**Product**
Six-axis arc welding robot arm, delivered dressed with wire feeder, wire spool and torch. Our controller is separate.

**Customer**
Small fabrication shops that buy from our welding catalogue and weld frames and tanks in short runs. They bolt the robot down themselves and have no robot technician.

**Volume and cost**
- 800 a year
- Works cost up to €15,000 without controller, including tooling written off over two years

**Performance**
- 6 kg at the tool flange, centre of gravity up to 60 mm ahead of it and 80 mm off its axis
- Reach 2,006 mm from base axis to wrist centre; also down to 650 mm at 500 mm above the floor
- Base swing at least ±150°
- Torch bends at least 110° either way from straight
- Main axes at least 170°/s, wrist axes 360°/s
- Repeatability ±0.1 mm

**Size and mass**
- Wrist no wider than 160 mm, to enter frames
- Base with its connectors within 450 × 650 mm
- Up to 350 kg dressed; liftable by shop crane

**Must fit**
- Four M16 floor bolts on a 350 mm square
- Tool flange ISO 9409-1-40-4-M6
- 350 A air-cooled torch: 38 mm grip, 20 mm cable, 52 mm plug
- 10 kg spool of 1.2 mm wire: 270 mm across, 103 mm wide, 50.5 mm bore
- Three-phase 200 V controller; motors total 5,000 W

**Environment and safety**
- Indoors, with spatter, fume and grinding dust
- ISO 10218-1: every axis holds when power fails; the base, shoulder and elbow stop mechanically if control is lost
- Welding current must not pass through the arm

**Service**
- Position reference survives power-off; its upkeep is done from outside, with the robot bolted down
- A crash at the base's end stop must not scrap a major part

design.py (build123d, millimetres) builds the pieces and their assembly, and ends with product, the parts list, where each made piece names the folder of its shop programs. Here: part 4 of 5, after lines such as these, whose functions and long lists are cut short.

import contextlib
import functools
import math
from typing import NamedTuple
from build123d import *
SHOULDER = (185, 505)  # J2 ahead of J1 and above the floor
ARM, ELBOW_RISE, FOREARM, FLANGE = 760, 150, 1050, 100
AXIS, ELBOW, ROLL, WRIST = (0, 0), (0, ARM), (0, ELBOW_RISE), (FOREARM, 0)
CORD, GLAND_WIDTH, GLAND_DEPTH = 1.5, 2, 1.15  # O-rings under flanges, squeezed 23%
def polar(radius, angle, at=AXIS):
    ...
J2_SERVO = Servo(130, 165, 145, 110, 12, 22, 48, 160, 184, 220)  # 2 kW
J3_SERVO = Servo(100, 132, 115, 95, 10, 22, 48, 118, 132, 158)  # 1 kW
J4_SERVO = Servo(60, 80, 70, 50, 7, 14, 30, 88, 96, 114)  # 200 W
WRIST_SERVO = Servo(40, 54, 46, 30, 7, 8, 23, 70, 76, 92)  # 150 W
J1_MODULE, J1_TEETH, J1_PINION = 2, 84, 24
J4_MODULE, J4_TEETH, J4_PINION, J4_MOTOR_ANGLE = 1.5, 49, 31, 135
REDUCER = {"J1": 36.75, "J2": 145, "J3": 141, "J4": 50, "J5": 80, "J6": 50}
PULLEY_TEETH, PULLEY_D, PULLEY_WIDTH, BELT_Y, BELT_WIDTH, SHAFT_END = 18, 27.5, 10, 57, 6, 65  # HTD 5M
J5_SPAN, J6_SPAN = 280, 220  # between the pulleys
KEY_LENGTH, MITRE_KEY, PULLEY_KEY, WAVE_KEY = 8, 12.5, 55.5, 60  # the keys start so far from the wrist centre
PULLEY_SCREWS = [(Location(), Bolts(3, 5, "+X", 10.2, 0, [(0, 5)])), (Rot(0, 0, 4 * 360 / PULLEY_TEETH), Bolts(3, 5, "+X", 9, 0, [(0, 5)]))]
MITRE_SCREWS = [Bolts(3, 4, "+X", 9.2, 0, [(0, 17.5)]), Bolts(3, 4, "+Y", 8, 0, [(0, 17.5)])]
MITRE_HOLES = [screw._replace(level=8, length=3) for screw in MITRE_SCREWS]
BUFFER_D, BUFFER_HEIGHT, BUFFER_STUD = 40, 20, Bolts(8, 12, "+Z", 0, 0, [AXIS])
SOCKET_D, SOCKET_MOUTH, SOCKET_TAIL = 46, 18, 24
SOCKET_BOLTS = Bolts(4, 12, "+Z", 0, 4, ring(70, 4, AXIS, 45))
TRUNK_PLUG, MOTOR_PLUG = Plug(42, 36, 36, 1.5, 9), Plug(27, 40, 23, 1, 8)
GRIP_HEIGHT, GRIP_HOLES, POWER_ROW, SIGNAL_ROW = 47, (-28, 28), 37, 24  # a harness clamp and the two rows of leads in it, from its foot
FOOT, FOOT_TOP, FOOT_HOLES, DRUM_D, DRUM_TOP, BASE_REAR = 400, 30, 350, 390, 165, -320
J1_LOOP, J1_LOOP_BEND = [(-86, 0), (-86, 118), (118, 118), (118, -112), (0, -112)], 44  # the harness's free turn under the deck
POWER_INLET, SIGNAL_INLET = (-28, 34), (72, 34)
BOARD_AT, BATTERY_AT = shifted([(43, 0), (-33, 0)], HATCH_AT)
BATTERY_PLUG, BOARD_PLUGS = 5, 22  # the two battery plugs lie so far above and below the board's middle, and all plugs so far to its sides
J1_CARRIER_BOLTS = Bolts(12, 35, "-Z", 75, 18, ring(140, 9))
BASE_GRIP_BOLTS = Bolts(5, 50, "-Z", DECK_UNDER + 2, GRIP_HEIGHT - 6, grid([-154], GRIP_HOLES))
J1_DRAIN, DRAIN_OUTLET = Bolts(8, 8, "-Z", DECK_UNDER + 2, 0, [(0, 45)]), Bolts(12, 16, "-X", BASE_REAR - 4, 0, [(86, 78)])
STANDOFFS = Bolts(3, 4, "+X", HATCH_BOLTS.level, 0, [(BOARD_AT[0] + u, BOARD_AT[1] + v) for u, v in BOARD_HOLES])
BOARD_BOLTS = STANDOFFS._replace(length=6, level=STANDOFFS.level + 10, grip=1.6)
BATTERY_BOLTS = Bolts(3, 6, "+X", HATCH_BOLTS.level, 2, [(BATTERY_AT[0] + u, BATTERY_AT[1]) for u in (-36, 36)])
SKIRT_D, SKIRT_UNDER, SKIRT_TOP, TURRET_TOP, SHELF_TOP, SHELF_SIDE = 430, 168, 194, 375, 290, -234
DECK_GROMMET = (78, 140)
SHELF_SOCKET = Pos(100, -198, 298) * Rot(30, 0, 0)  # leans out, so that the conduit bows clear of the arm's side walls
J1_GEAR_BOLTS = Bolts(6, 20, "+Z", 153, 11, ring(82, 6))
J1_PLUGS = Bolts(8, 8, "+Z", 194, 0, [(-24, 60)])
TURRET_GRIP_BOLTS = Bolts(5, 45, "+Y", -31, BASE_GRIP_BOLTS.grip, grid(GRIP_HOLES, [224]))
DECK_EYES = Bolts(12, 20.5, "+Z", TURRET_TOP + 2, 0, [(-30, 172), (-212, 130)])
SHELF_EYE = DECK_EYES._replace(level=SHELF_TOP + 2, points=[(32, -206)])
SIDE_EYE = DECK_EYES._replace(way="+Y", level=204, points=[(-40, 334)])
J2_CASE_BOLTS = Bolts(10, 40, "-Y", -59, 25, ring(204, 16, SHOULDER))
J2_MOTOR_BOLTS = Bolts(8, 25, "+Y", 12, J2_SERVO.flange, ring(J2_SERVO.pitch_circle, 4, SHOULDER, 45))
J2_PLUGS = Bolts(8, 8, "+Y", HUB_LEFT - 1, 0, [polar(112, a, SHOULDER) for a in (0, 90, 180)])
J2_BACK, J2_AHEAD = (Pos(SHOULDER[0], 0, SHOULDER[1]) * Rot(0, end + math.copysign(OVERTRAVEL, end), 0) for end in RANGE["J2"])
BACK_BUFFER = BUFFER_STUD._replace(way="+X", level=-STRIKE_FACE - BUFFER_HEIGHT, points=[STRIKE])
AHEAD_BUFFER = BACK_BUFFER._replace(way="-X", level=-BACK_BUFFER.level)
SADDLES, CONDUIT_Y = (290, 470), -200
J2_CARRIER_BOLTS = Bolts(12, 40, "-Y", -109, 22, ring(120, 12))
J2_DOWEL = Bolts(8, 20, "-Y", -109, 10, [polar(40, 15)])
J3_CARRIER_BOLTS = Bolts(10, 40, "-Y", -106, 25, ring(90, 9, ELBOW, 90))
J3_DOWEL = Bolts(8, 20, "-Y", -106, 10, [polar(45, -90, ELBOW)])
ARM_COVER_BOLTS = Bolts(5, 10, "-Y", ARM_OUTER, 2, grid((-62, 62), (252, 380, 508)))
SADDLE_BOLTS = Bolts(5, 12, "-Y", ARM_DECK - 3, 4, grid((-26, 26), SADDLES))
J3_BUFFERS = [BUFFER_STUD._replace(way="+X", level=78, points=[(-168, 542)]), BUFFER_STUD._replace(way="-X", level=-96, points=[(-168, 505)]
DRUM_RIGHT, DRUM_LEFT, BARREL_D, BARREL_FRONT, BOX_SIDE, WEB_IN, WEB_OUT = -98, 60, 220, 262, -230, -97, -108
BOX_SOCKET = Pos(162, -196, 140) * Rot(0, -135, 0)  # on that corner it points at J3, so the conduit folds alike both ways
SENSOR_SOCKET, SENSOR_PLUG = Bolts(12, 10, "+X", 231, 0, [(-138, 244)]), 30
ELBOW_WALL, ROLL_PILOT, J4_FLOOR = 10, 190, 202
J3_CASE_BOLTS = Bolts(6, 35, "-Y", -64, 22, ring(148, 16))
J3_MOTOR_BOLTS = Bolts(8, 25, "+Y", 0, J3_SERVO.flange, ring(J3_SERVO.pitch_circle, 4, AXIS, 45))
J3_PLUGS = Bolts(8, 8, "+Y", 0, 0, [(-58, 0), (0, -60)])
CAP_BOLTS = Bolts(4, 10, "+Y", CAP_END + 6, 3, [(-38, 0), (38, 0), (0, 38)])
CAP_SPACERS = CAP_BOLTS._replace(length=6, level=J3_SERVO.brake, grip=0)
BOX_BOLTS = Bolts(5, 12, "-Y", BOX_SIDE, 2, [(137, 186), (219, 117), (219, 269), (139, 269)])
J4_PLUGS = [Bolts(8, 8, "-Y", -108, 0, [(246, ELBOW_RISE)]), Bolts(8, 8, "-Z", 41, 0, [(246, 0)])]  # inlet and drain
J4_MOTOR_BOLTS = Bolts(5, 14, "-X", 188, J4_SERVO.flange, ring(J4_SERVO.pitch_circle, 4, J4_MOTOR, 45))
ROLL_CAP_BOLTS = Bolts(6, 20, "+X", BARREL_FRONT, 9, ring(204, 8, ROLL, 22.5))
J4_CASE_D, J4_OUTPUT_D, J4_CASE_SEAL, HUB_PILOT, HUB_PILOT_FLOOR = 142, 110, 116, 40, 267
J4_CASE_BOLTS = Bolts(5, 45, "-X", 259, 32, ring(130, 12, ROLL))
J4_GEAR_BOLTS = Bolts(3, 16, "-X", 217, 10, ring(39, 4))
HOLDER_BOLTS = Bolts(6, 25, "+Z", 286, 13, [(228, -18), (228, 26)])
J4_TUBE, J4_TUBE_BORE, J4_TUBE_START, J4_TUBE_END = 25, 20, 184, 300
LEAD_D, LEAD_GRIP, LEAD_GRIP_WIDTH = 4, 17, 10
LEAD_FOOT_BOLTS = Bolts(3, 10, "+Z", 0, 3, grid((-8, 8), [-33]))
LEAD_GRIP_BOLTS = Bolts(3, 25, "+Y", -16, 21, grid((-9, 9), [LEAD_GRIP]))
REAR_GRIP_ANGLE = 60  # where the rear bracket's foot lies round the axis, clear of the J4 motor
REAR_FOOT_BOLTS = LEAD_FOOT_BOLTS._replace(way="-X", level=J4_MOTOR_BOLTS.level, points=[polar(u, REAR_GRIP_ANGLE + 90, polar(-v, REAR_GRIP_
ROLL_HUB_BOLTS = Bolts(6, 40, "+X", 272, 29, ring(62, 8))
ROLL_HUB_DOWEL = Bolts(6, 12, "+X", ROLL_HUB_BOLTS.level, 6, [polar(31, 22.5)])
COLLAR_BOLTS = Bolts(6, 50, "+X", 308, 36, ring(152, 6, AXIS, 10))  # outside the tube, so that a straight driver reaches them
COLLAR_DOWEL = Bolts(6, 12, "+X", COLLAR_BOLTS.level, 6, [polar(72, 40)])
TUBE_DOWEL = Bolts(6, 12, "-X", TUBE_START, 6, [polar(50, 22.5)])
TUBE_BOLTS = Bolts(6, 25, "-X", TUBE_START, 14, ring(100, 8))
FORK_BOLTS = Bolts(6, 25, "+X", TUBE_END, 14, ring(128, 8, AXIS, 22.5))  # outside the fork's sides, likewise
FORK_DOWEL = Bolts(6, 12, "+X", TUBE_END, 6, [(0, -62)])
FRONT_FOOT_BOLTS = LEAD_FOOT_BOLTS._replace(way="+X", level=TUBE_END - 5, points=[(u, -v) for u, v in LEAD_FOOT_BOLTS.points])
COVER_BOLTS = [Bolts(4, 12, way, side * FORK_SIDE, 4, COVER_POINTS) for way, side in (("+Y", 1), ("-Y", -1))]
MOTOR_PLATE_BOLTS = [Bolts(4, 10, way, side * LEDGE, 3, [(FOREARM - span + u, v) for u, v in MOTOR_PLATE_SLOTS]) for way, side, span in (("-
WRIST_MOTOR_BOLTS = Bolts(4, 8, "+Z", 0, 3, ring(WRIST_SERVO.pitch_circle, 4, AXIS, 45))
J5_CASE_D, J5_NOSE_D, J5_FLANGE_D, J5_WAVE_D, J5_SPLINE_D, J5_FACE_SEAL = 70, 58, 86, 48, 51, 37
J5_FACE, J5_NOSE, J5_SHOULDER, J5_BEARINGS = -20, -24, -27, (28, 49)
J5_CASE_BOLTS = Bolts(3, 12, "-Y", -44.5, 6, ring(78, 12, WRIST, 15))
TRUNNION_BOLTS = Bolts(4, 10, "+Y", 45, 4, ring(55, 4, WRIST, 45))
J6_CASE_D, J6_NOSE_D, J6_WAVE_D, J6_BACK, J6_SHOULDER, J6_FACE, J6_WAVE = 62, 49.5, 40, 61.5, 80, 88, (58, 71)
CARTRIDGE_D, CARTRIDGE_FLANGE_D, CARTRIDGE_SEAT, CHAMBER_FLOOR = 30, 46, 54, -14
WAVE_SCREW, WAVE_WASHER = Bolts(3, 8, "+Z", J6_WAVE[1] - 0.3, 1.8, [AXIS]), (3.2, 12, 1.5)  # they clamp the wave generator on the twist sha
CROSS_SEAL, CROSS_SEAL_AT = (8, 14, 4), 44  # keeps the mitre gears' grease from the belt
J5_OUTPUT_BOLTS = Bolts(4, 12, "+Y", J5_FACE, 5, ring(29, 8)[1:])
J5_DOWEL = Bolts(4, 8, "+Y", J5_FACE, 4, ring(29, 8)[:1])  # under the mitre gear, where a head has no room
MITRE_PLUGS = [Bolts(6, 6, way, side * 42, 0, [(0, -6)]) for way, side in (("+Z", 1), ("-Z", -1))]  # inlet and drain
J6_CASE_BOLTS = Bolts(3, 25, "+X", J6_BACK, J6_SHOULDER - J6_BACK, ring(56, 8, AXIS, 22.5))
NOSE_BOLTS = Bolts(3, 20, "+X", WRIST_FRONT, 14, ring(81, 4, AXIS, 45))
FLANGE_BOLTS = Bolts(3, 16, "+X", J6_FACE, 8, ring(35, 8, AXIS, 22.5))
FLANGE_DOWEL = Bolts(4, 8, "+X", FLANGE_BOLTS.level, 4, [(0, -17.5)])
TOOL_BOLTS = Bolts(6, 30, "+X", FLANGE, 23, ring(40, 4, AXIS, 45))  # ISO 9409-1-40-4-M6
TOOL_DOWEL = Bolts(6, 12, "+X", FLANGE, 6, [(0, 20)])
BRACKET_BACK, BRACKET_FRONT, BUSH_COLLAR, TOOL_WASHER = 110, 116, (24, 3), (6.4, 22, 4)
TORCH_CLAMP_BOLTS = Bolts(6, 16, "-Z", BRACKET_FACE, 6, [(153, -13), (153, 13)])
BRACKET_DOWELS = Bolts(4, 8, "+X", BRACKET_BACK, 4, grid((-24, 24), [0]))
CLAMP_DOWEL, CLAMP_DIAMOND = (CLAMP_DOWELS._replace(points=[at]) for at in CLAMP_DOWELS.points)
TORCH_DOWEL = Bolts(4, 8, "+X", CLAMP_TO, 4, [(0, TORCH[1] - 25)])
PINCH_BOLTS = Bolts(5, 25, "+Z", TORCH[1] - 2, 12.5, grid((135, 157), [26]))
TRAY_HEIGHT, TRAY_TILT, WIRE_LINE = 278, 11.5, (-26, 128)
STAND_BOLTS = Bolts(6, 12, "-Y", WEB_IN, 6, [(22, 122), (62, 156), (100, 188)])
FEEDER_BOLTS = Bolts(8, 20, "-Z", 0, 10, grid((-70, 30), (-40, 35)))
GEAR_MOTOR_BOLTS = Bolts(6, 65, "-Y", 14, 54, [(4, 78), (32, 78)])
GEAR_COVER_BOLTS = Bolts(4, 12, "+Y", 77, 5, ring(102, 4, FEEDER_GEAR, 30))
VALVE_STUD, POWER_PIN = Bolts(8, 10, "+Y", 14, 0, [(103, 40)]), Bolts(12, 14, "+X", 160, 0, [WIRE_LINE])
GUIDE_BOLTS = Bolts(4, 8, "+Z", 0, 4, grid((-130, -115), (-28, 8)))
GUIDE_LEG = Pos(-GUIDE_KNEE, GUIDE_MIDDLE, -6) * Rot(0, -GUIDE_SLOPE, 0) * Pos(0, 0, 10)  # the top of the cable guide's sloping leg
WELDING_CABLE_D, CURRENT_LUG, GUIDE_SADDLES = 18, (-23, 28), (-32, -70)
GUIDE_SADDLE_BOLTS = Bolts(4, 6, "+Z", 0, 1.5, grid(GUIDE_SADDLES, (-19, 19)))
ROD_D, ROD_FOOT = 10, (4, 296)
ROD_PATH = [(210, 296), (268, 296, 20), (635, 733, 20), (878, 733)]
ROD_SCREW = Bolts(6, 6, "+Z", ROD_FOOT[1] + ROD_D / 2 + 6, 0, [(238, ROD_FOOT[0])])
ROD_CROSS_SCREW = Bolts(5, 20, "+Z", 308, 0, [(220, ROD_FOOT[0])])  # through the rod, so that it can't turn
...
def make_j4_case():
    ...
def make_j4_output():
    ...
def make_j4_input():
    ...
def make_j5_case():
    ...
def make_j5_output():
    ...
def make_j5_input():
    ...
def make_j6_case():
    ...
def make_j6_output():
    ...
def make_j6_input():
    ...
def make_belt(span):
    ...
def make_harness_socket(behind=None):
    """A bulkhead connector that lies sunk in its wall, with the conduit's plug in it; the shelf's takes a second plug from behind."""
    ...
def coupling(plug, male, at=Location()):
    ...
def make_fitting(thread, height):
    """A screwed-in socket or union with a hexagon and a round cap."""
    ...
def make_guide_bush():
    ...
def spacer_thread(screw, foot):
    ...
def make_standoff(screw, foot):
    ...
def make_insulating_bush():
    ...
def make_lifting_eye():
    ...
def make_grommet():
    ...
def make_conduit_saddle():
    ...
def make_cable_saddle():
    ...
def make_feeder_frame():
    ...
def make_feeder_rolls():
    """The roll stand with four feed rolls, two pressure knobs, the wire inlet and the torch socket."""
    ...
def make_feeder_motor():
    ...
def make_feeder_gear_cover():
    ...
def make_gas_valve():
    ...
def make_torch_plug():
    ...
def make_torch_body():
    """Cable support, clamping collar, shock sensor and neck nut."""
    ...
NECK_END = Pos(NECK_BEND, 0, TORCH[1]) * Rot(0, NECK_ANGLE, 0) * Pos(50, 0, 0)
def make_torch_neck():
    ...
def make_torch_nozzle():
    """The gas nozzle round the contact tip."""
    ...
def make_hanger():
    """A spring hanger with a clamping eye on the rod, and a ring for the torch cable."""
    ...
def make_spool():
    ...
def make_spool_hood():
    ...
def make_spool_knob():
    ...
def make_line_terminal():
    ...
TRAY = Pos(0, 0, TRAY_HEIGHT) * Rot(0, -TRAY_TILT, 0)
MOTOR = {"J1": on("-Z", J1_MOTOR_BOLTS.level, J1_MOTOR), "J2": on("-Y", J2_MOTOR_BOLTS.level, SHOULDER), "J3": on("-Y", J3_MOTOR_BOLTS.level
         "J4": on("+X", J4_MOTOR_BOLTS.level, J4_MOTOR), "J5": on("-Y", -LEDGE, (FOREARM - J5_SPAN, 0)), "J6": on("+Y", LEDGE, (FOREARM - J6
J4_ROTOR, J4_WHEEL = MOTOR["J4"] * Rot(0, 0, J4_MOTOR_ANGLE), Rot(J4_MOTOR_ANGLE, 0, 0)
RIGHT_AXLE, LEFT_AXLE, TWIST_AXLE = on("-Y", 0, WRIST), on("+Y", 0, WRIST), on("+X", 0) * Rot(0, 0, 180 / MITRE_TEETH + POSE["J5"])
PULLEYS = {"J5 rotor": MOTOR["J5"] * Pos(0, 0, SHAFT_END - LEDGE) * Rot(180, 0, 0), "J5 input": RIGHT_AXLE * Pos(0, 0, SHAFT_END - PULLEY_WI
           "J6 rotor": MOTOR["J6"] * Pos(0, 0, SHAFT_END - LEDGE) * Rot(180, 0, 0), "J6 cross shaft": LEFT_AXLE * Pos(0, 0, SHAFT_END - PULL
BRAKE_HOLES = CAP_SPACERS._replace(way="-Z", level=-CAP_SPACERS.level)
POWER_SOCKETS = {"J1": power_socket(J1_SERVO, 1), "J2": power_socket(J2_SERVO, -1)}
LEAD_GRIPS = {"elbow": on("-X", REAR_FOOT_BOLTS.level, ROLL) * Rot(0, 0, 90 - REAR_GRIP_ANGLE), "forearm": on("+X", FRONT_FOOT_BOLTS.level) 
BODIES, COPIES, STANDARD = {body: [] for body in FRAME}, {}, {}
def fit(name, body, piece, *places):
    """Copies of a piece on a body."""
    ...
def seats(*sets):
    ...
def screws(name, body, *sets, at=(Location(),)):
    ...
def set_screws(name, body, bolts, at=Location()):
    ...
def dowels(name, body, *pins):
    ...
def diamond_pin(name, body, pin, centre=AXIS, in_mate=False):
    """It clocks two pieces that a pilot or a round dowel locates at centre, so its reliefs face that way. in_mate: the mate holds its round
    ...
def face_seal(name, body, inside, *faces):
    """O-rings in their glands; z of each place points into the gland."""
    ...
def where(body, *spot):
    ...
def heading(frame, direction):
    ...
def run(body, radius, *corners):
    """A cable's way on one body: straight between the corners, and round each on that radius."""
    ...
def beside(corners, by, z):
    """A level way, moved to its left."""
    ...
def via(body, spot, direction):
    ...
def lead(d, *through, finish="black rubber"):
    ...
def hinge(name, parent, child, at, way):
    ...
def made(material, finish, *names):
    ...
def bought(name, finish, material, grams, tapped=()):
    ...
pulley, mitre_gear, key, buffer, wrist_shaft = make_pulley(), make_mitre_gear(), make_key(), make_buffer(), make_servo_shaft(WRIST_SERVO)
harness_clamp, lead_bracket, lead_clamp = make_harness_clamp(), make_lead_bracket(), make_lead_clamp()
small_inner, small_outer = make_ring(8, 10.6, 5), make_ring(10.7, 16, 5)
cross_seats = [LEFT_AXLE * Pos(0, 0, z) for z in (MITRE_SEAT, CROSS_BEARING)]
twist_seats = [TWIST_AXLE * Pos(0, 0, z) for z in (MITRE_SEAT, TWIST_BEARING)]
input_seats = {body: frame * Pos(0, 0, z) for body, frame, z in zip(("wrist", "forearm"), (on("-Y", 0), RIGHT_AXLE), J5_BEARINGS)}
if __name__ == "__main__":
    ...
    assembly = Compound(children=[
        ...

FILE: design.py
        *fit("Grommet", "turret", make_grommet(), on("+Z", TURRET_TOP, DECK_GROMMET)),  # Grommet
        *fit("Lifting eye", "turret", make_lifting_eye(), *seats(DECK_EYES), *[place * Rot(0, 0, 90) for place in seats(SHELF_EYE, SIDE_EYE)]),  # Lifting eye
        *fit("Buffer", "turret", buffer, J2_BACK * seats(BACK_BUFFER)[0], J2_AHEAD * seats(AHEAD_BUFFER)[0]),  # Buffer
        *fit("J2 case", "turret", make_j2_case()),  # J2 case
        *fit("J2 O ring", "turret", make_o_ring(181, 3), on("Y", -48, SHOULDER)),  # J2 O ring
        *screws("J2 case screw", "turret", J2_CASE_BOLTS),  # J2 case screw
        *fit("J2 motor", "turret", make_servo(J2_SERVO, -1, 9, socket=MOTOR_PLUG), MOTOR["J2"]),  # J2 motor
        *fit("J2 motor shaft", "J2 rotor", make_servo_shaft(J2_SERVO), MOTOR["J2"]),  # J2 motor shaft
        *fit("J2 input gear", "J2 rotor", make_input_gear(108), MOTOR["J2"]),  # J2 input gear
        *set_screws("Key screw", "J2 rotor", INPUT_GEAR_SCREW, MOTOR["J2"]),  # Key screw
        *screws("J2 motor screw", "turret", J2_MOTOR_BOLTS),  # J2 motor screw
        *fit("J2 grease plug", "turret", make_set_screw(*J2_PLUGS[:2]), *seats(J2_PLUGS)),  # J2 grease plug
        *fit("Lower arm", "lower arm", make_lower_arm()),  # Lower arm
        *fit("J2 carrier", "lower arm", make_j2_carrier()),  # J2 carrier
        *screws("J2 carrier screw", "lower arm", J2_CARRIER_BOLTS),  # J2 carrier screw
        *fit("J3 carrier", "lower arm", make_j3_carrier()),  # J3 carrier
        *screws("J3 carrier screw", "lower arm", J3_CARRIER_BOLTS),  # J3 carrier screw
        *diamond_pin("Carrier dowel", "lower arm", J2_DOWEL, in_mate=True),  # Carrier dowel
        *diamond_pin("Carrier dowel", "lower arm", J3_DOWEL, ELBOW, in_mate=True),  # Carrier dowel
        *fit("Buffer", "lower arm", buffer, *seats(*J3_BUFFERS)),  # Buffer
        *fit("Conduit saddle", "lower arm", make_conduit_saddle(), *[on("-Y", SADDLE_BOLTS.level, (0, z)) for z in SADDLES]),  # Conduit saddle
        *screws("Conduit saddle screw", "lower arm", SADDLE_BOLTS),  # Conduit saddle screw
        *fit("Arm cover", "lower arm", make_arm_cover()),  # Arm cover
        *screws("Arm cover screw", "lower arm", ARM_COVER_BOLTS),  # Arm cover screw
        *fit("Elbow housing", "elbow", make_elbow_housing()),  # Elbow housing
        *fit("J3 case", "elbow", make_j3_case()),  # J3 case
        *fit("J3 O ring", "elbow", make_o_ring(131, 3), on("Y", -54)),  # J3 O ring
        *screws("J3 case screw", "elbow", J3_CASE_BOLTS),  # J3 case screw
        *face_seal("J3 motor O ring", "elbow", J3_SERVO.pilot, MOTOR["J3"]),  # J3 motor O ring
        *fit("J3 motor", "elbow", make_servo(J3_SERVO, 0, 9, BRAKE_HOLES), MOTOR["J3"]),  # J3 motor
        *fit("J3 motor shaft", "J3 rotor", make_servo_shaft(J3_SERVO), MOTOR["J3"]),  # J3 motor shaft
        *fit("J3 input gear", "J3 rotor", make_input_gear(96), MOTOR["J3"]),  # J3 input gear
        *set_screws("Key screw", "J3 rotor", INPUT_GEAR_SCREW, MOTOR["J3"]),  # Key screw
        *screws("J3 motor screw", "elbow", J3_MOTOR_BOLTS),  # J3 motor screw
        *fit("J3 grease plug", "elbow", make_set_screw(*J3_PLUGS[:2]), *seats(J3_PLUGS)),  # J3 grease plug
        *fit("Cap spacer", "elbow", make_standoff(CAP_BOLTS, CAP_SPACERS), *seats(CAP_SPACERS)),  # Cap spacer
        *fit("Motor cap", "elbow", make_motor_cap()),  # Motor cap
        *screws("Motor cap screw", "elbow", CAP_BOLTS),  # Motor cap screw
        *fit("Box cover", "elbow", make_box_cover()),  # Box cover
        *screws("Box cover screw", "elbow", BOX_BOLTS),  # Box cover screw
        *fit("Harness socket", "elbow", make_harness_socket(), BOX_SOCKET),  # Harness socket
        *screws("Box socket screw", "elbow", SOCKET_BOLTS, at=[BOX_SOCKET]),  # Box socket screw
        *fit("Sensor socket", "elbow", make_fitting(SENSOR_SOCKET, SENSOR_PLUG), *seats(SENSOR_SOCKET)),  # Sensor socket
        *face_seal("Small O ring", "elbow", J4_SERVO.pilot, MOTOR["J4"]),  # Small O ring
        *fit("J4 motor", "elbow", make_servo(J4_SERVO, -1, 5.5), MOTOR["J4"]),  # J4 motor
        *fit("J4 motor shaft", "J4 rotor", make_servo_shaft(J4_SERVO), J4_ROTOR),  # J4 motor shaft
        *fit("J4 pinion", "J4 rotor", make_j4_pinion(), J4_ROTOR),  # J4 pinion
        *set_screws("Key screw", "J4 rotor", key_screw(J4_SERVO, 12.5), J4_ROTOR),  # Key screw
        *screws("J4 motor screw", "elbow", J4_MOTOR_BOLTS),  # J4 motor screw
        *fit("J4 seal", "elbow", make_lip_seal(J4_TUBE - 0.1, 35, 6), on("-X", 200, ROLL)),  # J4 seal
        *fit("J4 grease plug", "elbow", make_set_screw(*J4_PLUGS[0][:2]), *seats(*J4_PLUGS)),  # J4 grease plug
        *face_seal("Roll cap O ring", "elbow", ROLL_PILOT, on("-X", BARREL_FRONT, ROLL)),  # Roll cap O ring
        *fit("Roll cap", "elbow", make_roll_cap()),  # Roll cap
        *screws("Roll cap screw", "elbow", ROLL_CAP_BOLTS),  # Roll cap screw
        *fit("J4 case", "elbow", make_j4_case()),  # J4 case
        *face_seal("J4 case O ring", "elbow", J4_CASE_SEAL, on("+X", J4_CASE_BOLTS.level, ROLL)),  # J4 case O ring
        *screws("J4 case screw", "elbow", J4_CASE_BOLTS),  # J4 case screw
        *fit("J4 wave generator", "J4 input", make_j4_input(), J4_WHEEL),  # J4 wave generator
        *fit("J4 gear", "J4 input", make_j4_gear(), J4_WHEEL),  # J4 gear
        *screws("J4 gear screw", "J4 input", J4_GEAR_BOLTS, at=[J4_WHEEL]),  # J4 gear screw
        *fit("Roll bearing outer", "elbow", make_ring(86.1, 100, 10), on("+X", 280, ROLL)),  # Roll bearing outer
        *fit("Roll bearing inner", "forearm", make_ring(80, 86, 10), on("+X", 280)),  # Roll bearing inner
        *fit("J4 output", "forearm", make_j4_output()),  # J4 output
        *fit("Roll hub", "forearm", make_roll_hub()),  # Roll hub
        *screws("Roll hub screw", "forearm", ROLL_HUB_BOLTS),  # Roll hub screw
        *fit("Guide tube", "forearm", make_guide_tube()),  # Guide tube
        *face_seal("Roll hub O ring", "forearm", HUB_PILOT - 2 * GLAND_WIDTH, on("+X", HUB_PILOT_FLOOR)),  # Roll hub O ring
        *fit("Guide bush", "forearm", make_guide_bush(), on("-X", J4_TUBE_START)),  # Guide bush
        *[copy for body, place in LEAD_GRIPS.items() for copy in fit("Lead bracket", body, lead_bracket, place)],  # Lead bracket
        *[copy for body, place in LEAD_GRIPS.items() for copy in screws("Lead bracket screw", body, LEAD_FOOT_BOLTS, at=[place])],  # Lead bracket screw
        *[copy for body, place in LEAD_GRIPS.items() for copy in fit("Lead clamp", body, lead_clamp, place * on("+Y", LEAD_GRIP_BOLTS.level, (0, LEAD_GRIP)))],  # Lead clamp
        *[copy for body, place in LEAD_GRIPS.items() for copy in screws("Lead clamp screw", body, LEAD_GRIP_BOLTS, at=[place])],  # Lead clamp screw
        *fit("Collar", "forearm", make_collar()),  # Collar

        *screws("Collar screw", "forearm", COLLAR_BOLTS),  # Collar screw
        *fit("Forearm tube", "forearm", make_forearm_tube()),  # Forearm tube
        *screws("Tube screw", "forearm", TUBE_BOLTS),  # Tube screw
        *fit("Fork", "forearm", make_fork()),  # Fork
        *screws("Fork screw", "forearm", FORK_BOLTS),  # Fork screw
        *dowels("Small dowel", "forearm", FORK_DOWEL),  # Small dowel
        *diamond_pin("Hub diamond pin", "forearm", ROLL_HUB_DOWEL, in_mate=True),  # Hub diamond pin
        *diamond_pin("Hub diamond pin", "forearm", COLLAR_DOWEL),  # Hub diamond pin
        *dowels("Forearm dowel", "forearm", TUBE_DOWEL),  # Forearm dowel
        *fit("Fork cover", "forearm", make_fork_cover(), Location(), Rot(180, 0, 0)),  # Fork cover
        *screws("Left cover screw", "forearm", COVER_BOLTS[0]),  # Left cover screw
        *screws("Right cover screw", "forearm", COVER_BOLTS[1]),  # Right cover screw
        *fit("Wrist motor", "forearm", make_servo(WRIST_SERVO, -1, 4), MOTOR["J5"], MOTOR["J6"]),  # Wrist motor
        *[copy for j in ("J5", "J6") for copy in fit("Wrist motor shaft", f"{j} rotor", wrist_shaft, MOTOR[j])],  # Wrist motor shaft
        *fit("Motor plate", "forearm", make_motor_plate(), MOTOR["J5"], MOTOR["J6"]),  # Motor plate
        *screws("J5 motor screw", "forearm", WRIST_MOTOR_BOLTS, at=[MOTOR["J5"]]),  # J5 motor screw
        *screws("J6 motor screw", "forearm", WRIST_MOTOR_BOLTS, at=[MOTOR["J6"]]),  # J6 motor screw
        *screws("J5 plate screw", "forearm", MOTOR_PLATE_BOLTS[0]),  # J5 plate screw
        *screws("J6 plate screw", "forearm", MOTOR_PLATE_BOLTS[1]),  # J6 plate screw
        *[copy for body, place in PULLEYS.items() for copy in fit("Pulley", body, pulley, place)],  # Pulley
        *[copy for body, place in PULLEYS.items() for frame, screw in PULLEY_SCREWS for copy in set_screws("Pulley screw", body, screw, place * frame)],  # Pulley screw
        *fit("J5 belt", "forearm", make_belt(J5_SPAN), RIGHT_AXLE * Pos(0, 0, BELT_Y)),  # J5 belt
        *fit("J6 belt", "forearm", make_belt(J6_SPAN), LEFT_AXLE * Pos(0, 0, BELT_Y)),  # J6 belt
        *fit("J5 case", "forearm", make_j5_case()),  # J5 case
        *screws("J5 case screw", "forearm", J5_CASE_BOLTS),  # J5 case screw
        *fit("J5 wave generator", "J5 input", make_j5_input(), RIGHT_AXLE),  # J5 wave generator
        *[copy for body, place in input_seats.items() for copy in fit("J5 bearing outer", body, small_outer, place)],  # J5 bearing outer
        *fit("J5 bearing inner", "J5 input", small_inner, *[RIGHT_AXLE * Pos(0, 0, z) for z in J5_BEARINGS]),  # J5 bearing inner
        *fit("Trunnion", "forearm", make_trunnion()),  # Trunnion
        *screws("Trunnion screw", "forearm", TRUNNION_BOLTS),  # Trunnion screw
        *fit("Wrist bearing inner", "forearm", make_ring(30, 33.8, 7), LEFT_AXLE * Pos(0, 0, 30)),  # Wrist bearing inner
        *fit("Wrist bearing outer", "wrist", make_ring(33.9, 42, 7), on("+Y", 30)),  # Wrist bearing outer
        *fit("Shaft bearing outer", "forearm", small_outer, *cross_seats),  # Shaft bearing outer
        *fit("Shaft bearing inner", "J6 cross shaft", small_inner, *cross_seats),  # Shaft bearing inner
        *fit("Cross shaft", "J6 cross shaft", make_cross_shaft(), LEFT_AXLE),  # Cross shaft
        *fit("Cross shaft seal", "forearm", make_lip_seal(*CROSS_SEAL), LEFT_AXLE * Pos(0, 0, CROSS_SEAL_AT)),  # Cross shaft seal
        *fit("Shaft key", "J6 cross shaft", key, *[LEFT_AXLE * Pos(0, 0, z) for z in (MITRE_KEY, PULLEY_KEY)]),  # Shaft key
        *fit("Mitre gear", "J6 cross shaft", mitre_gear, LEFT_AXLE),  # Mitre gear
        *[copy for screw in MITRE_SCREWS for copy in set_screws("Mitre screw", "J6 cross shaft", screw, LEFT_AXLE)],  # Mitre screw
        *fit("Wrist body", "wrist", make_wrist_body()),  # Wrist body
        *fit("J5 output", "wrist", make_j5_output()),  # J5 output
        *face_seal("J5 O ring", "wrist", J5_FACE_SEAL, on("-Y", J5_FACE)),  # J5 O ring
        *screws("J5 output screw", "wrist", J5_OUTPUT_BOLTS),  # J5 output screw
        *dowels("Wrist dowel", "wrist", J5_DOWEL),  # Wrist dowel
        *fit("J6 grease plug", "wrist", make_set_screw(*MITRE_PLUGS[0][:2]), *seats(*MITRE_PLUGS)),  # J6 grease plug
        *fit("Cartridge", "wrist", make_cartridge()),  # Cartridge
        *face_seal("J6 O ring", "wrist", CARTRIDGE_FLANGE_D - 2 * GLAND_WIDTH, on("-X", J6_BACK)),  # J6 O ring
        *fit("Shaft bearing outer", "wrist", small_outer, *twist_seats),  # Shaft bearing outer
        *fit("Shaft bearing inner", "J6 input", small_inner, *twist_seats),  # Shaft bearing inner
        *fit("Twist shaft", "J6 input", make_twist_shaft(), TWIST_AXLE),  # Twist shaft
        *fit("Shaft key", "J6 input", key, *[TWIST_AXLE * Pos(0, 0, z) for z in (MITRE_KEY, WAVE_KEY)]),  # Shaft key
        *fit("Mitre gear", "J6 input", mitre_gear, TWIST_AXLE),  # Mitre gear
        *[copy for screw in MITRE_SCREWS for copy in set_screws("Mitre screw", "J6 input", screw, TWIST_AXLE)],  # Mitre screw
        *fit("J6 wave generator", "J6 input", make_j6_input(), TWIST_AXLE),  # J6 wave generator
        *fit("Shaft end washer", "J6 input", make_ring(*WAVE_WASHER), TWIST_AXLE * Pos(0, 0, J6_WAVE[1])),  # Shaft end washer
        *screws("Shaft end screw", "J6 input", WAVE_SCREW, at=[TWIST_AXLE]),  # Shaft end screw
        *fit("J6 case", "wrist", make_j6_case()),  # J6 case
        *screws("J6 case screw", "wrist", J6_CASE_BOLTS),  # J6 case screw
        *fit("Nose cap", "wrist", make_nose_cap()),  # Nose cap
        *screws("Nose cap screw", "wrist", NOSE_BOLTS),  # Nose cap screw
        *fit("J6 output", "flange", make_j6_output()),  # J6 output
        *fit("Tool flange", "flange", make_tool_flange()),  # Tool flange
        *screws("Flange screw", "flange", FLANGE_BOLTS),  # Flange screw
        *diamond_pin("Small diamond pin", "flange", FLANGE_DOWEL, in_mate=True),  # Small diamond pin
        *dowels("Small dowel", "flange", TOOL_DOWEL),  # Small dowel
        *fit("Insulator", "flange", make_insulator()),  # Insulator
        *fit("Torch bracket", "flange", make_torch_bracket()),  # Torch bracket
        *fit("Insulating bush", "flange", make_insulating_bush(), *[on("+X", BRACKET_FRONT, p) for p in TOOL_BOLTS.points]),  # Insulating bush
        *fit("Tool washer", "flange", make_ring(*TOOL_WASHER), *[on("+X", BRACKET_FRONT + BUSH_COLLAR[1], p) for p in TOOL_BOLTS.points]),  # Tool washer
        *screws("Tool screw", "flange", TOOL_BOLTS),  # Tool screw
        *fit("Torch clamp", "flange", make_torch_clamp()),  # Torch clamp
        *screws("Torch clamp screw", "flange", TORCH_CLAMP_BOLTS),  # Torch clamp screw
        *screws("Pinch screw", "flange", PINCH_BOLTS),  # Pinch screw
        *dowels("Torch dowel", "flange", BRACKET_DOWELS, CLAMP_DOWEL, TORCH_DOWEL),  # Torch dowel
        *diamond_pin("Small diamond pin", "flange", CLAMP_DIAMOND, *CLAMP_DOWEL.points),  # Small diamond pin
        *fit("Torch body", "flange", make_torch_body()),  # Torch body
        *fit("Torch neck", "flange", make_torch_neck()),  # Torch neck
        *fit("Torch nozzle", "flange", make_torch_nozzle(), NECK_END),  # Torch nozzle
        *fit("Feeder stand", "elbow", make_feeder_stand(), TRAY),  # Feeder stand
        *screws("Stand screw", "elbow", STAND_BOLTS),  # Stand screw
        *fit("Feeder tray", "elbow", make_feeder_tray(), TRAY),  # Feeder tray
        *fit("Cable guide", "elbow", make_cable_guide(), TRAY),  # Cable guide
        *screws("Cable guide screw", "elbow", GUIDE_BOLTS, at=[TRAY]),  # Cable guide screw
        *fit("Cable saddle", "elbow", make_cable_saddle(), *[TRAY * GUIDE_LEG * Pos(x, 0, 0) for x in GUIDE_SADDLES]),  # Cable saddle
        *screws("Cable saddle screw", "elbow", GUIDE_SADDLE_BOLTS, at=[TRAY * GUIDE_LEG]),  # Cable saddle screw
        *fit("Feeder frame", "elbow", make_feeder_frame(), TRAY),  # Feeder frame
        *fit("Feeder rolls", "elbow", make_feeder_rolls(), TRAY),  # Feeder rolls
        *fit("Feeder motor", "elbow", make_feeder_motor(), TRAY),  # Feeder motor
        *fit("Feeder gear cover", "elbow", make_feeder_gear_cover(), TRAY),  # Feeder gear cover
        *screws("Gear cover screw", "elbow", GEAR_COVER_BOLTS, at=[TRAY]),  # Gear cover screw
        *screws("Gear motor screw", "elbow", GEAR_MOTOR_BOLTS, at=[TRAY]),  # Gear motor screw
        *fit("Gas valve", "elbow", make_gas_valve(), TRAY),  # Gas valve
        *fit("Torch plug", "elbow", make_torch_plug(), TRAY),  # Torch plug
        *screws("Feeder screw", "elbow", FEEDER_BOLTS, at=[TRAY]),  # Feeder screw
        *fit("Rod holder", "elbow", make_rod_holder()),  # Rod holder
        *screws("Rod holder screw", "elbow", HOLDER_BOLTS),  # Rod holder screw
        *fit("Hanger rod", "elbow", make_hanger_rod()),  # Hanger rod
        *set_screws("Rod screw", "elbow", ROD_SCREW),  # Rod screw
        *screws("Rod cross screw", "elbow", ROD_CROSS_SCREW),  # Rod cross screw
        *fit("Hanger", "elbow", make_hanger(), Pos(HANGER_X, ROD_FOOT[0], ROD_PATH[-1][1])),  # Hanger
        *fit("Spool post", "turret", make_spool_post()),  # Spool post
        *screws("Post screw", "turret", POST_BOLTS),  # Post screw
        *fit("Spool plate", "turret", make_spool_plate()),  # Spool plate
        *screws("Spool plate screw", "turret", SPOOL_PLATE_BOLTS),  # Spool plate screw
        *fit("Spool hood", "turret", make_spool_hood()),  # Spool hood
        *fit("Spindle", "turret", make_spindle()),  # Spindle
        *screws("Spindle screw", "turret", SPINDLE_BOLTS),  # Spindle screw
        *fit("Spool", "spool", make_spool(), on("+Y", SPOOL_BACK, SPOOL)),  # Spool
        *fit("Wire coil", "spool", make_ring(*COIL), on("+Y", SPOOL_BACK + 4, SPOOL)),  # Wire coil
        *fit("Drag washer", "turret", make_ring(SPINDLE_D, 110, FELT), on("+Y", SPOOL_BACK + SPOOL_WIDTH, SPOOL)),  # Drag washer
        *fit("Spool cap", "turret", make_spool_cap()),  # Spool cap
        *dowels("Cap pin", "turret", CAP_PIN),  # Cap pin
        *fit("Drag spring", "turret", make_drag_spring(), on("+Y", SPOOL_KNOB.level - SPRING_FITTED, SPOOL)),  # Drag spring
        *fit("Spool knob", "turret", make_spool_knob(), *seats(SPOOL_KNOB)),  # Spool knob
        *fit("Line terminal", "turret", make_line_terminal()),  # Line terminal
        *screws("Terminal screw", "turret", TERMINAL_BOLTS),  # Terminal screw
    ])

    WHITE, BLACK = "#efeedd paint", "black paint"
    UNIT = {
        "J1": "hollow cycloidal reducer RV-100C, 36.75:1, 980 N m, with main bearings and output seal",
        "J2": "cycloidal reducer RV-125N, 145:1, 1225 N m, with main bearings, output seal and input gear",
        "J3": "cycloidal reducer RV-42N, 141:1, 412 N m, with main bearings, output seal and input gear",
        "J4": "hollow strain wave reducer size 32, 50:1, 76 N m, sealed, with crossed roller bearing for 580 N m",
        "J5": "flat strain wave reducer size 20, 80:1, 24 N m, sealed, with crossed roller bearing and input shaft in two ball bearings",
        "J6": "flat strain wave reducer size 17, 50:1, 11 N m, sealed, with crossed roller bearing",
    }
    SERVO = {j: f"AC servo motor 200 V {rating}, with 24 V brake, absolute encoder and shaft seal" for j, rating in
             (("J1", "1500 W 4.8 N m, to 5000 rpm"), ("J2", "2000 W 9.5 N m, wound for 5000 rpm"), ("J3", "1000 W 3.2 N m, to 5000 rpm"),
              ("J4", "200 W 0.64 N m, to 6000 rpm"), ("wrist", "150 W 0.48 N m, to 6000 rpm, tapped flange"))}
    FEEDER, GEAR_MOTOR = "four-roll wire drive on an insulated base", "worm gear motor 24 V 80 W for the wire drive"
    MIG_TORCH = "robot MIG torch 350 A, air-cooled, with shock sensor"
    WIRE_SPOOL = "spool of 1.2 mm welding wire, 10 kg"
    tray = lambda *spot: (TRAY * Pos(*spot)).position
    along_tray = heading(TRAY, (1, 0, 0))
    inlet, hung = BASE_REAR + 16, ROD_PATH[-1][1] - HANGER_DROP
    shelf = lambda *spot: (SHELF_SOCKET * Pos(*spot)).position
    box = lambda *spot: (BOX_SOCKET * Pos(*spot)).position
    motor_plug = lambda joint, beyond=0: (MOTOR[joint] * POWER_SOCKETS[joint] * Pos(0, 0, MOTOR_PLUG.length + beyond)).position
    trunk_end = -SOCKET_TAIL - TRUNK_PLUG.length
    guide = lambda x: (WIRE_GUIDE * Pos(x, 0, 0)).position
    over_leg = lambda x: via("elbow", (TRAY * GUIDE_LEG * Pos(x, 0, WELDING_CABLE_D / 2)).position, heading(TRAY * GUIDE_LEG, (-1, 0, 0)))
    torch_bow = [((-423, 139, 89), (0.5, 0.73, 0.47)), ((-305, 176, 154), (0.9, -0.32, 0.25)), ((-215, 90, 160), (0.5, -0.85, -0.1))]
    sleeved = [via("elbow", tray(-122, *WIRE_LINE), -along_tray), via("elbow", (-350, -64, 290), (-0.75, -0.32, -0.6))]
    power, signal = (POWER_INLET[0], POWER_ROW), (SIGNAL_INLET[0], SIGNAL_ROW)

    def from_base(d, source, x, *corners):
        """From an inlet to the base's clamp, round the free turn and up the J1 cable tube to the turret's clamp.
        Between the two clamps 1 m lies loose, so the 170 degrees of J1 twist it by less than 180 degrees a metre."""
        y, row = source
        riser = TURRET_GRIP_BOLTS.level + row
        level = beside([(inlet, y), (-275, y), (-195, 0), *J1_LOOP, (0, riser)], -x, BASE_GRIP_BOLTS.level - row)
        return lead(d, *run("base", J1_LOOP_BEND, *level, (x, riser, 90)), *run("turret", 3.2 * d, (x, riser, middle_of(TURRET_GRIP_BOLTS)[1]), *corners))

    def backup_leads(aside, finish):
        """One pole: from the battery to the board, and from the board to the signal inlet in a loop that lets the hatch come out by 150."""
        x, z, (y, height) = BOARD_BOLTS.level + 2, BOARD_AT[1] + aside, SIGNAL_INLET
        near, far, top = BOARD_AT[0] - BOARD_PLUGS, BOARD_AT[0] + BOARD_PLUGS, z + BATTERY_PLUG
        pack, turn, pin = BATTERY_AT[0] + 22, -222 + aside, height + 12 - aside
        return [lead(1.6, *run("base", 10, (BATTERY_BOLTS.level + 20, pack, top), (x + 26, pack, top), (x + 26, near, top), (x, near, top)), finish=finish),
                lead(1.6, *run("base", 10, (x, far, z), (turn, far, z), (turn, -10, z), (-250, -10, pin + 14), (-280, y, pin), (inlet, y, pin)), finish=finish)]

    def from_box(d, u, v, *corners):
        """From a place on the back of the elbow's socket, through the harness box."""
        return run("elbow", 3.1 * d, box(u, v, -SOCKET_TAIL), box(u, v, v / 2 - SOCKET_TAIL - 40), *corners)

    def to_wrist(u, v, y, z, *corners):
        """From the rear clamp through the bushed J4 guide tube to the front clamp; y and z say which corner of the clamps it takes.
        The 440 between them twist by 180 degrees either way, which shears a lead's sheath by 1.4%."""
        y, z, half = y * LEAD_D / 2, z * LEAD_D / 2, LEAD_GRIP_WIDTH / 2
        side, level = polar(z, REAR_GRIP_ANGLE, polar(y, REAR_GRIP_ANGLE - 90, ROLL))
        x, front = 150 - 1.5 * y, FRONT_FOOT_BOLTS.level + LEAD_GRIP
        behind = from_box(LEAD_D, u, v, (x + 22, -104, ELBOW_RISE + 1.5 * z + 2), (x + 20, -62, ELBOW_RISE + 1.5 * z - 8), (x, -30, level - 4), (x, side, level), (REAR_FOOT_BOLTS.level - LEAD_GRIP + half, side, level))
        slack = [via("forearm", (J4_TUBE_END + 20, y, z), (1, 0, 0)), via("forearm", (470, 10 * y, 10 * z - 8), (1, 0, 0))]
        return lead(LEAD_D, *behind, *slack, *run("forearm", 13, (front - half, y, z), *corners))

    product = {
        "name": "Six-axis arc welding robot, 6 kg, 2006 mm",
        "yearly": 800,
        "pieces": {
            **made("cast iron", WHITE, "Base", "Turret", "Lower arm"),
            **made("aluminium A356", WHITE, "Elbow housing", "Forearm tube", "Fork", "Fork cover", "Wrist body"),
            **made("aluminium 6061-T6", WHITE, "Roll cap", "Collar", "Nose cap", "Rod holder"),
            **made("aluminium 6061-T6", "aluminium", "Roll hub", "Pulley", "Cartridge", "Spindle", "Torch clamp"),
            **made("steel DC01", WHITE, "Base cover", "Turret lid", "Shelf cover", "Arm cover", "Box cover"),
            **made("mild steel S235", WHITE, "Connector plate", "Battery hatch", "Feeder stand", "Feeder tray"),
            **made("structural steel S355", WHITE, "Cable guide", "Spool post", "Spool plate"),
            **made("mild steel S235", BLACK, "Torch bracket"),
            **made("mild steel S235", "zinc steel", "Motor plate", "Harness bracket", "Lead bracket"),
            **made("steel C45", "blackened steel", "Cable tube", "Guide tube", "Trunnion", "Cross shaft", "Twist shaft", "Tool flange"),
            **made("alloy steel 42CrMo4", "steel", "Centre gear", "J1 pinion", "J4 gear", "J4 pinion"),
            **made("alloy steel 42CrMo4", "blackened steel", "Stop post", "Hanger rod"),
            **made("spring steel", "steel", "Drag spring"),
            **made("ABS V0", "black plastic", "Motor cap"),
            **made("acetal (POM)", "black plastic", "Spool cap"),
            **made("phenolic laminate", "#3a2c24 plastic", "Insulator"),
            **made("FR4", "green plastic", "Backup board"),
            "J1 case": bought(UNIT["J1"], "steel", "steel", 8500),
            "J1 carrier": bought(UNIT["J1"], "steel", "steel", 9600, threads(J1_CARRIER_BOLTS)),
            "J1 input sleeve": bought(UNIT["J1"], "steel", "steel", 1400, threads(J1_GEAR_BOLTS)),
            "J2 case": bought(UNIT["J2"], "steel", "steel", 5200),
            "J2 carrier": bought(UNIT["J2"], "steel", "steel", 8700, threads(J2_CARRIER_BOLTS)),
            "J2 input gear": bought(UNIT["J2"], "steel", "steel", 480, threads(INPUT_GEAR_SCREW._replace(level=20))),
            "J3 case": bought(UNIT["J3"], "steel", "steel", 2200),
            "J3 carrier": bought(UNIT["J3"], "steel", "steel", 4100, threads(J3_CARRIER_BOLTS)),
            "J3 input gear": bought(UNIT["J3"], "steel", "steel", 440, threads(INPUT_GEAR_SCREW._replace(level=20))),
            "J4 case": bought(UNIT["J4"], "steel", "steel", 1900),
            "J4 output": bought(UNIT["J4"], "steel", "steel", 1300, threads(ROLL_HUB_BOLTS)),
            "J4 wave generator": bought(UNIT["J4"], "steel", "steel", 300, threads(J4_GEAR_BOLTS)),
            "J5 case": bought(UNIT["J5"], "steel", "steel", 590),
            "J5 output": bought(UNIT["J5"], "steel", "steel", 140, threads(J5_OUTPUT_BOLTS)),
            "J5 wave generator": bought(UNIT["J5"], "steel", "steel", 90),
            "J5 bearing outer": bought(UNIT["J5"], "steel", "steel", 3),
            "J5 bearing inner": bought(UNIT["J5"], "steel", "steel", 1),
            "J6 case": bought(UNIT["J6"], "steel", "steel", 235),
            "J6 output": bought(UNIT["J6"], "steel", "steel", 175, threads(FLANGE_BOLTS)),
            "J6 wave generator": bought(UNIT["J6"], "steel", "steel", 50),
            "J1 motor": bought(SERVO["J1"], BLACK, "steel", 7260, coupling(MOTOR_PLUG, True, POWER_SOCKETS["J1"])),
            "J1 motor shaft": bought(SERVO["J1"], "steel", "steel", 240),
            "J2 motor": bought(SERVO["J2"], "#23282f paint", "steel", 11560, coupling(MOTOR_PLUG, True, POWER_SOCKETS["J2"])),
            "J2 motor shaft": bought(SERVO["J2"], "steel", "steel", 240),
            "J3 motor": bought(SERVO["J3"], BLACK, "steel", 4660, threads(BRAKE_HOLES)),
            "J3 motor shaft": bought(SERVO["J3"], "steel", "steel", 240),
            "J4 motor": bought(SERVO["J4"], BLACK, "steel", 1325),
            "J4 motor shaft": bought(SERVO["J4"], "steel", "steel", 75),
            "Wrist motor": bought(SERVO["wrist"], BLACK, "steel", 720, threads(WRIST_MOTOR_BOLTS)),
            "Wrist motor shaft": bought(SERVO["wrist"], "steel", "steel", 20),
            "Roll bearing outer": bought("ball bearing 6816-2RS 80x100x10", "steel", "steel", 100),
            "Roll bearing inner": bought("ball bearing 6816-2RS 80x100x10", "steel", "steel", 55),
            "Wrist bearing outer": bought("ball bearing 6806-2RS 30x42x7", "steel", "steel", 17),
            "Wrist bearing inner": bought("ball bearing 6806-2RS 30x42x7", "steel", "steel", 9),
            "Shaft bearing outer": bought("ball bearing 688-2RS 8x16x5", "steel", "steel", 3),
            "Shaft bearing inner": bought("ball bearing 688-2RS 8x16x5", "steel", "steel", 1),
            "Mitre gear": bought("hardened mitre gear, module 1, 24 teeth, bore 8 with keyway and two tapped holes", "steel", "steel", 19, threads(*MITRE_HOLES)),
            "Shaft key": bought("parallel key DIN 6885 A 3x3x8", "steel", "steel", 0.5),
            "Shaft end washer": bought("steel washer 3.2x12x1.5", "blackened steel", "steel", 1.2),
            "J5 belt": bought("toothed belt HTD 650-5M-6", "black rubber", "rubber CR", 15),
            "J6 belt": bought("toothed belt HTD 530-5M-6", "black rubber", "rubber CR", 12),
            "J1 seal": bought("lip seal 60x75x8 NBR", "black rubber", "rubber NBR", 22),
            "J4 seal": bought("lip seal 25x35x6 NBR", "black rubber", "rubber NBR", 5),
            "Cross shaft seal": bought("lip seal 8x14x4 NBR", "black rubber", "rubber NBR", 1),
            "J1 O ring": {"bought": "ORING 194x3"},
            "J2 O ring": {"bought": "ORING 181x3"},
            "J3 O ring": {"bought": "ORING 131x3"},
            "Inlet": bought("keyed bulkhead connector, size 28, 37 poles, 250 V 13 A", "aluminium", "aluminium", 130),
            "Power inlet": bought("keyed modular bulkhead connector, size 24 B, 250 V, 12 poles 40 A, 24 poles 10 A and earth", "aluminium", "aluminium", 340),
            "Harness socket": bought("keyed bulkhead connector with conduit plug, 250 V, 4 poles 23 A and 56 poles 7.5 A", "black plastic", "PA6", 160),
            "Shelf socket": bought("keyed feed-through connector with conduit plug, 250 V, 4 poles 23 A and 56 poles 7.5 A", "black plastic", "PA6", 160, coupling(TRUNK_PLUG, True, on("-Z", -SOCKET_TAIL))),
            "Trunk plug": bought("keyed round cable plug M36, 250 V, 4 poles 23 A and 56 poles 7.5 A", "aluminium", "aluminium", 75, coupling(TRUNK_PLUG, False)),
            "Motor plug": bought("keyed motor power plug M23, 630 V, 4 poles 30 A and 4 poles 7 A", "zinc steel", "zinc", 80, coupling(MOTOR_PLUG, False)),
            "Sensor socket": bought("keyed sensor socket M12 with its plug, 4 poles, 60 V 4 A", "black plastic", "brass", 25, stud(SENSOR_SOCKET)),
            "Conduit saddle": bought("conduit saddle 28", "black plastic", "PA6", 16),
            "Cable saddle": bought("two-hole steel saddle 18", "zinc steel", "steel", 11),
            "Harness clamp": bought("split cable clamp block with rubber insert for six leads", "black plastic", "PA6", 45),
            "Tube bush": bought("slit edge protecting bush for a 52 mm bore", "black plastic", "PA6", 12),
            "Guide bush": bought("slit edge protecting bush for a 20 mm bore", "black plastic", "PA6", 2),
            "Lead clamp": bought("split cable clamp block with rubber insert for four 4 mm leads", "black plastic", "PA6", 6),
            "Buffer": bought("polyurethane stop buffer 40x20, 95 Shore A, on a steel plate with M8 stud", "#c98a2c plastic", "TPU", 55, stud(BUFFER_STUD)),
            "Drain elbow": bought("push-in elbow M8 for 8 mm grease hose", "brass", "brass", 25, stud(J1_DRAIN)),
            "Drain outlet": bought("bulkhead union M12 for 8 mm grease hose, with screw cap", "brass", "brass", 30, stud(DRAIN_OUTLET)),
            "Drain nut": {"bought": f"ISO4035 M{DRAIN_OUTLET.size}"},
            "Grommet": bought("slit grommet 24x34x8", "black rubber", "rubber NBR", 12),
            "Standoff": bought("hexagon spacer M3x10, male and female", "brass", "brass", 2, stud(STANDOFFS) + threads(spacer_thread(BOARD_BOLTS, STANDOFFS))),
            "Battery": bought("primary lithium encoder battery pack 3.6 V 7.2 Ah, fused, in its holder", "black plastic", "ABS", 75),
            "Earth lug": bought("earth ring terminal M6, 2.5 mm2", "brass", "brass", 2),
            "Insulating bush": bought("insulating shoulder bush for M6, collar 24x3", "#3a2c24 plastic", "phenolic laminate", 2),
            "Tool washer": bought("thick steel washer 6.4x22x4", "blackened steel", "steel", 11),
            "Cap spacer": bought("hexagon spacer M4x35, male and female", "brass", "brass", 12, stud(CAP_SPACERS) + threads(spacer_thread(CAP_BOLTS, CAP_SPACERS))),
            **{f"{j} grease plug": bought("hexagon socket sealing plug M8x8, thread coated with sealant", "blackened steel", "steel", 2, stud(J1_PLUGS)) for j in ("J1", "J2", "J3", "J4")},
            "J6 grease plug": bought("hexagon socket sealing plug M6x6, thread coated with sealant", "blackened steel", "steel", 1, stud(MITRE_PLUGS[0])),

            "Lifting eye": bought("lifting eye bolt DIN 580 M12", "zinc steel", "steel", 180, stud(DECK_EYES)),
            "Feeder frame": bought(FEEDER, "#b02a25 paint", "aluminium", 1200, threads(FEEDER_BOLTS, VALVE_STUD)),
            "Feeder rolls": bought(FEEDER, "dark grey paint", "aluminium", 1100, threads(POWER_PIN)),
            "Feeder motor": bought(GEAR_MOTOR, "#26272a paint", "steel", 1900, threads(GEAR_MOTOR_BOLTS, GEAR_COVER_BOLTS)),
            "Feeder gear cover": bought(GEAR_MOTOR, "aluminium", "aluminium", 110),
            "Gas valve": bought("gas solenoid valve 24 V 5 W", "zinc steel", "brass", 150, stud(VALVE_STUD, *seats(VALVE_STUD))),
            "Torch plug": bought("torch cable plug 350 A with power pin and sleeve", "#2468d2 plastic", "PA6", 250, stud(POWER_PIN, *seats(POWER_PIN))),
            "Torch body": bought(MIG_TORCH, "#20242e plastic", "PA6", 900),
            "Torch neck": bought(MIG_TORCH, "chrome", "brass", 220),
            "Torch nozzle": bought(MIG_TORCH, "copper", "copper", 130),
            "Hanger": bought("swivelling spring cable hanger, 0.15 N/mm, 250 mm of travel, with clip for a 10 mm rod", "dark grey plastic", "PA6", 110),
            "Spool": bought(WIRE_SPOOL, "grey plastic", "PS", 650),
            "Wire coil": bought(WIRE_SPOOL, "copper", "steel", 10000),
            "Spool hood": bought("clear spool hood 300", "clear", "PC", 380),
            "Drag washer": bought("felt washer 50x110x3", "grey felt", "felt", 8),
            "Spool knob": bought("wing screw M10x20", "white plastic", "PA6", 35, stud(SPOOL_KNOB)),
            "Line terminal": bought("insulated coupling block for 350 A cable and gas hose, with a straight wire guide and conduit nipple", "white plastic", "PA6", 260, threads(TERMINAL_BOLTS)),
            **STANDARD,
        },
        "bodies": BODIES,
        # All screws are class 12.9 and go in with medium thread locker, which isn't listed as a join
        # Lip seals, tube bushes and m6 dowels are drawn at their nominal size, without the oversize that they are sold with
        "joins": [
            ["Cable tube-1", "Base-1", "press"], ["Guide tube-1", "Roll hub-1", "press"],
            ["Tube bush-1", "Cable tube-1", "press"], ["Tube bush-2", "Cable tube-1", "press"], ["Guide bush-1", "Guide tube-1", "press"],
            ["J1 seal-1", "Turret-1", "press"], ["J4 seal-1", "Elbow housing-1", "press"], ["Cross shaft seal-1", "Trunnion-1", "press"],
            ["Carrier dowel-1", "Base-1", "press"], ["Carrier dowel-2", "Lower arm-1", "press"], ["Carrier dowel-3", "Lower arm-1", "press"],
            ["Small dowel-1", "Forearm tube-1", "press"], ["Small dowel-2", "Tool flange-1", "press"],
            ["Hub diamond pin-1", "Roll hub-1", "press"], ["Hub diamond pin-2", "Roll hub-1", "press"], ["Forearm dowel-1", "Forearm tube-1", "press"],
            ["Wrist dowel-1", "Wrist body-1", "press"], ["Small diamond pin-1", "Tool flange-1", "press"], ["Cap pin-1", "Spindle-1", "press"],
            *[[f"Torch dowel-{k}", "Insulator-1" if k < 3 else "Torch clamp-1", "press"] for k in (1, 2, 3, 4)], ["Small diamond pin-2", "Torch clamp-1", "press"],
            ["Roll bearing inner-1", "Roll hub-1", "press"], ["Wrist bearing inner-1", "Trunnion-1", "press"],
            ["Shaft bearing outer-1", "Trunnion-1", "press"], ["Shaft bearing inner-2", "Cross shaft-1", "press"],
            ["Shaft bearing outer-3", "Cartridge-1", "press"], ["Shaft bearing inner-4", "Twist shaft-1", "press"],
            ["Torch body-1", "Torch clamp-1", "clamp"], ["Hanger-1", "Hanger rod-1", "clamp"],
        ],
        "joints": [
            hinge("J1", "base", "turret", (0, 0, 115), "+Z"),
            hinge("J2", "turret", "lower arm", (0, -70, 0), "+Y"),
            hinge("J3", "lower arm", "elbow", (0, -70, 0), "+Y"),
            hinge("J4", "elbow", "forearm", (270, 0, 0), "+X"),
            # J5 and J6 have the bare wrist's ranges. With the torch on, J5 ends near 125 and J6 turns all round only
            # with the wrist near straight; the controller keeps the torch off the fork
            hinge("J5", "forearm", "wrist", (0, 0, 0), "+Y"),
            hinge("J6", "wrist", "flange", (80, 0, 0), "+X"),
            hinge("J1 input", "turret", "J1 input", (0, 0, 130), "+Z"),
            hinge("J1 rotor", "turret", "J1 rotor", MOTOR["J1"].position, "+Z"),
            hinge("J2 rotor", "turret", "J2 rotor", MOTOR["J2"].position, "+Y"),
            hinge("J3 rotor", "elbow", "J3 rotor", MOTOR["J3"].position, "+Y"),
            hinge("J4 input", "elbow", "J4 input", (235, 0, 0), "+X"),
            hinge("J4 rotor", "elbow", "J4 rotor", MOTOR["J4"].position, "+X"),
            hinge("J5 input", "forearm", "J5 input", (FOREARM, -46, 0), "+Y"),
            hinge("J5 rotor", "forearm", "J5 rotor", MOTOR["J5"].position, "+Y"),
            hinge("J6 input", "wrist", "J6 input", (42, 0, 0), "+X"),
            # It runs in the fork's trunnion, but its angle counts from the wrist, as the mitre gears see it
            hinge("J6 cross shaft", "wrist", "J6 cross shaft", (FOREARM, 38, 0), "+Y"),
            hinge("J6 rotor", "forearm", "J6 rotor", MOTOR["J6"].position, "+Y"),
            {**hinge("spool", "turret", "spool", (SPOOL[0], SPOOL_BACK + SPOOL_WIDTH / 2, SPOOL[1]), "+Y"), "holds_by": ["Drag washer-1", "Spool-1"]},
        ],
        "couples": [
            {"follows": "J1 input", "drive": "J1", "ratio": REDUCER["J1"], "between": ["J1 input sleeve-1", "J1 carrier-1"], "unit": True},
            {"follows": "J1 rotor", "drive": "J1 input", "ratio": -J1_TEETH / J1_PINION, "between": ["J1 pinion-1", "Centre gear-1"]},
            {"follows": "J2 rotor", "drive": "J2", "ratio": REDUCER["J2"], "between": ["J2 input gear-1", "J2 carrier-1"], "unit": True},
            {"follows": "J3 rotor", "drive": "J3", "ratio": -REDUCER["J3"], "between": ["J3 input gear-1", "J3 carrier-1"], "unit": True},
            {"follows": "J4 input", "drive": "J4", "ratio": -REDUCER["J4"], "between": ["J4 wave generator-1", "J4 output-1"], "unit": True},
            {"follows": "J4 rotor", "drive": "J4 input", "ratio": -J4_TEETH / J4_PINION, "between": ["J4 pinion-1", "J4 gear-1"]},
            {"follows": "J5 input", "drive": "J5", "ratio": -REDUCER["J5"], "between": ["J5 wave generator-1", "J5 output-1"], "unit": True},
            {"follows": "J5 rotor", "drive": "J5 input", "between": ["Pulley-1", "Pulley-2"], "belt": "J5 belt-1"},
            {"follows": "J6 input", "drive": "J6", "ratio": -REDUCER["J6"], "between": ["J6 wave generator-1", "J6 output-1"], "unit": True},
            {"follows": "J6 cross shaft", "drive": "J6 input", "ratio": -1, "between": ["Mitre gear-1", "Mitre gear-2"]},
            # The J6 motor also turns one degree for each degree of J5
            {"follows": "J6 rotor", "drive": "J6 cross shaft", "between": ["Pulley-3", "Pulley-4"], "belt": "J6 belt-1"},
        ],
        "drives": [
            {"joint": "J1", "by": ["J1 motor-1", "J1 motor shaft-1"], "rated": 480, "peak": 1450, "speed": 195, "brake": True},
            {"joint": "J2", "by": ["J2 motor-1", "J2 motor shaft-1"], "rated": 1100, "peak": 3000, "speed": 200, "brake": True},
            {"joint": "J3", "by": ["J3 motor-1", "J3 motor shaft-1"], "rated": 355, "peak": 1000, "speed": 200, "brake": True},
            {"joint": "J4", "by": ["J4 motor-1", "J4 motor shaft-1"], "rated": 35, "peak": 100, "speed": 420, "brake": True},
            {"joint": "J5", "by": ["Wrist motor-1", "Wrist motor shaft-1"], "rated": 24, "peak": 51, "speed": 420, "brake": True},
            {"joint": "J6", "by": ["Wrist motor-2", "Wrist motor shaft-2"], "rated": 11, "peak": 23, "speed": 620, "brake": True, "with": "J5"},
        ],
        "tools": [{"on": "Tool flange-1", "at": where("flange", FLANGE, 0, 0), "payload_kg": 6}],
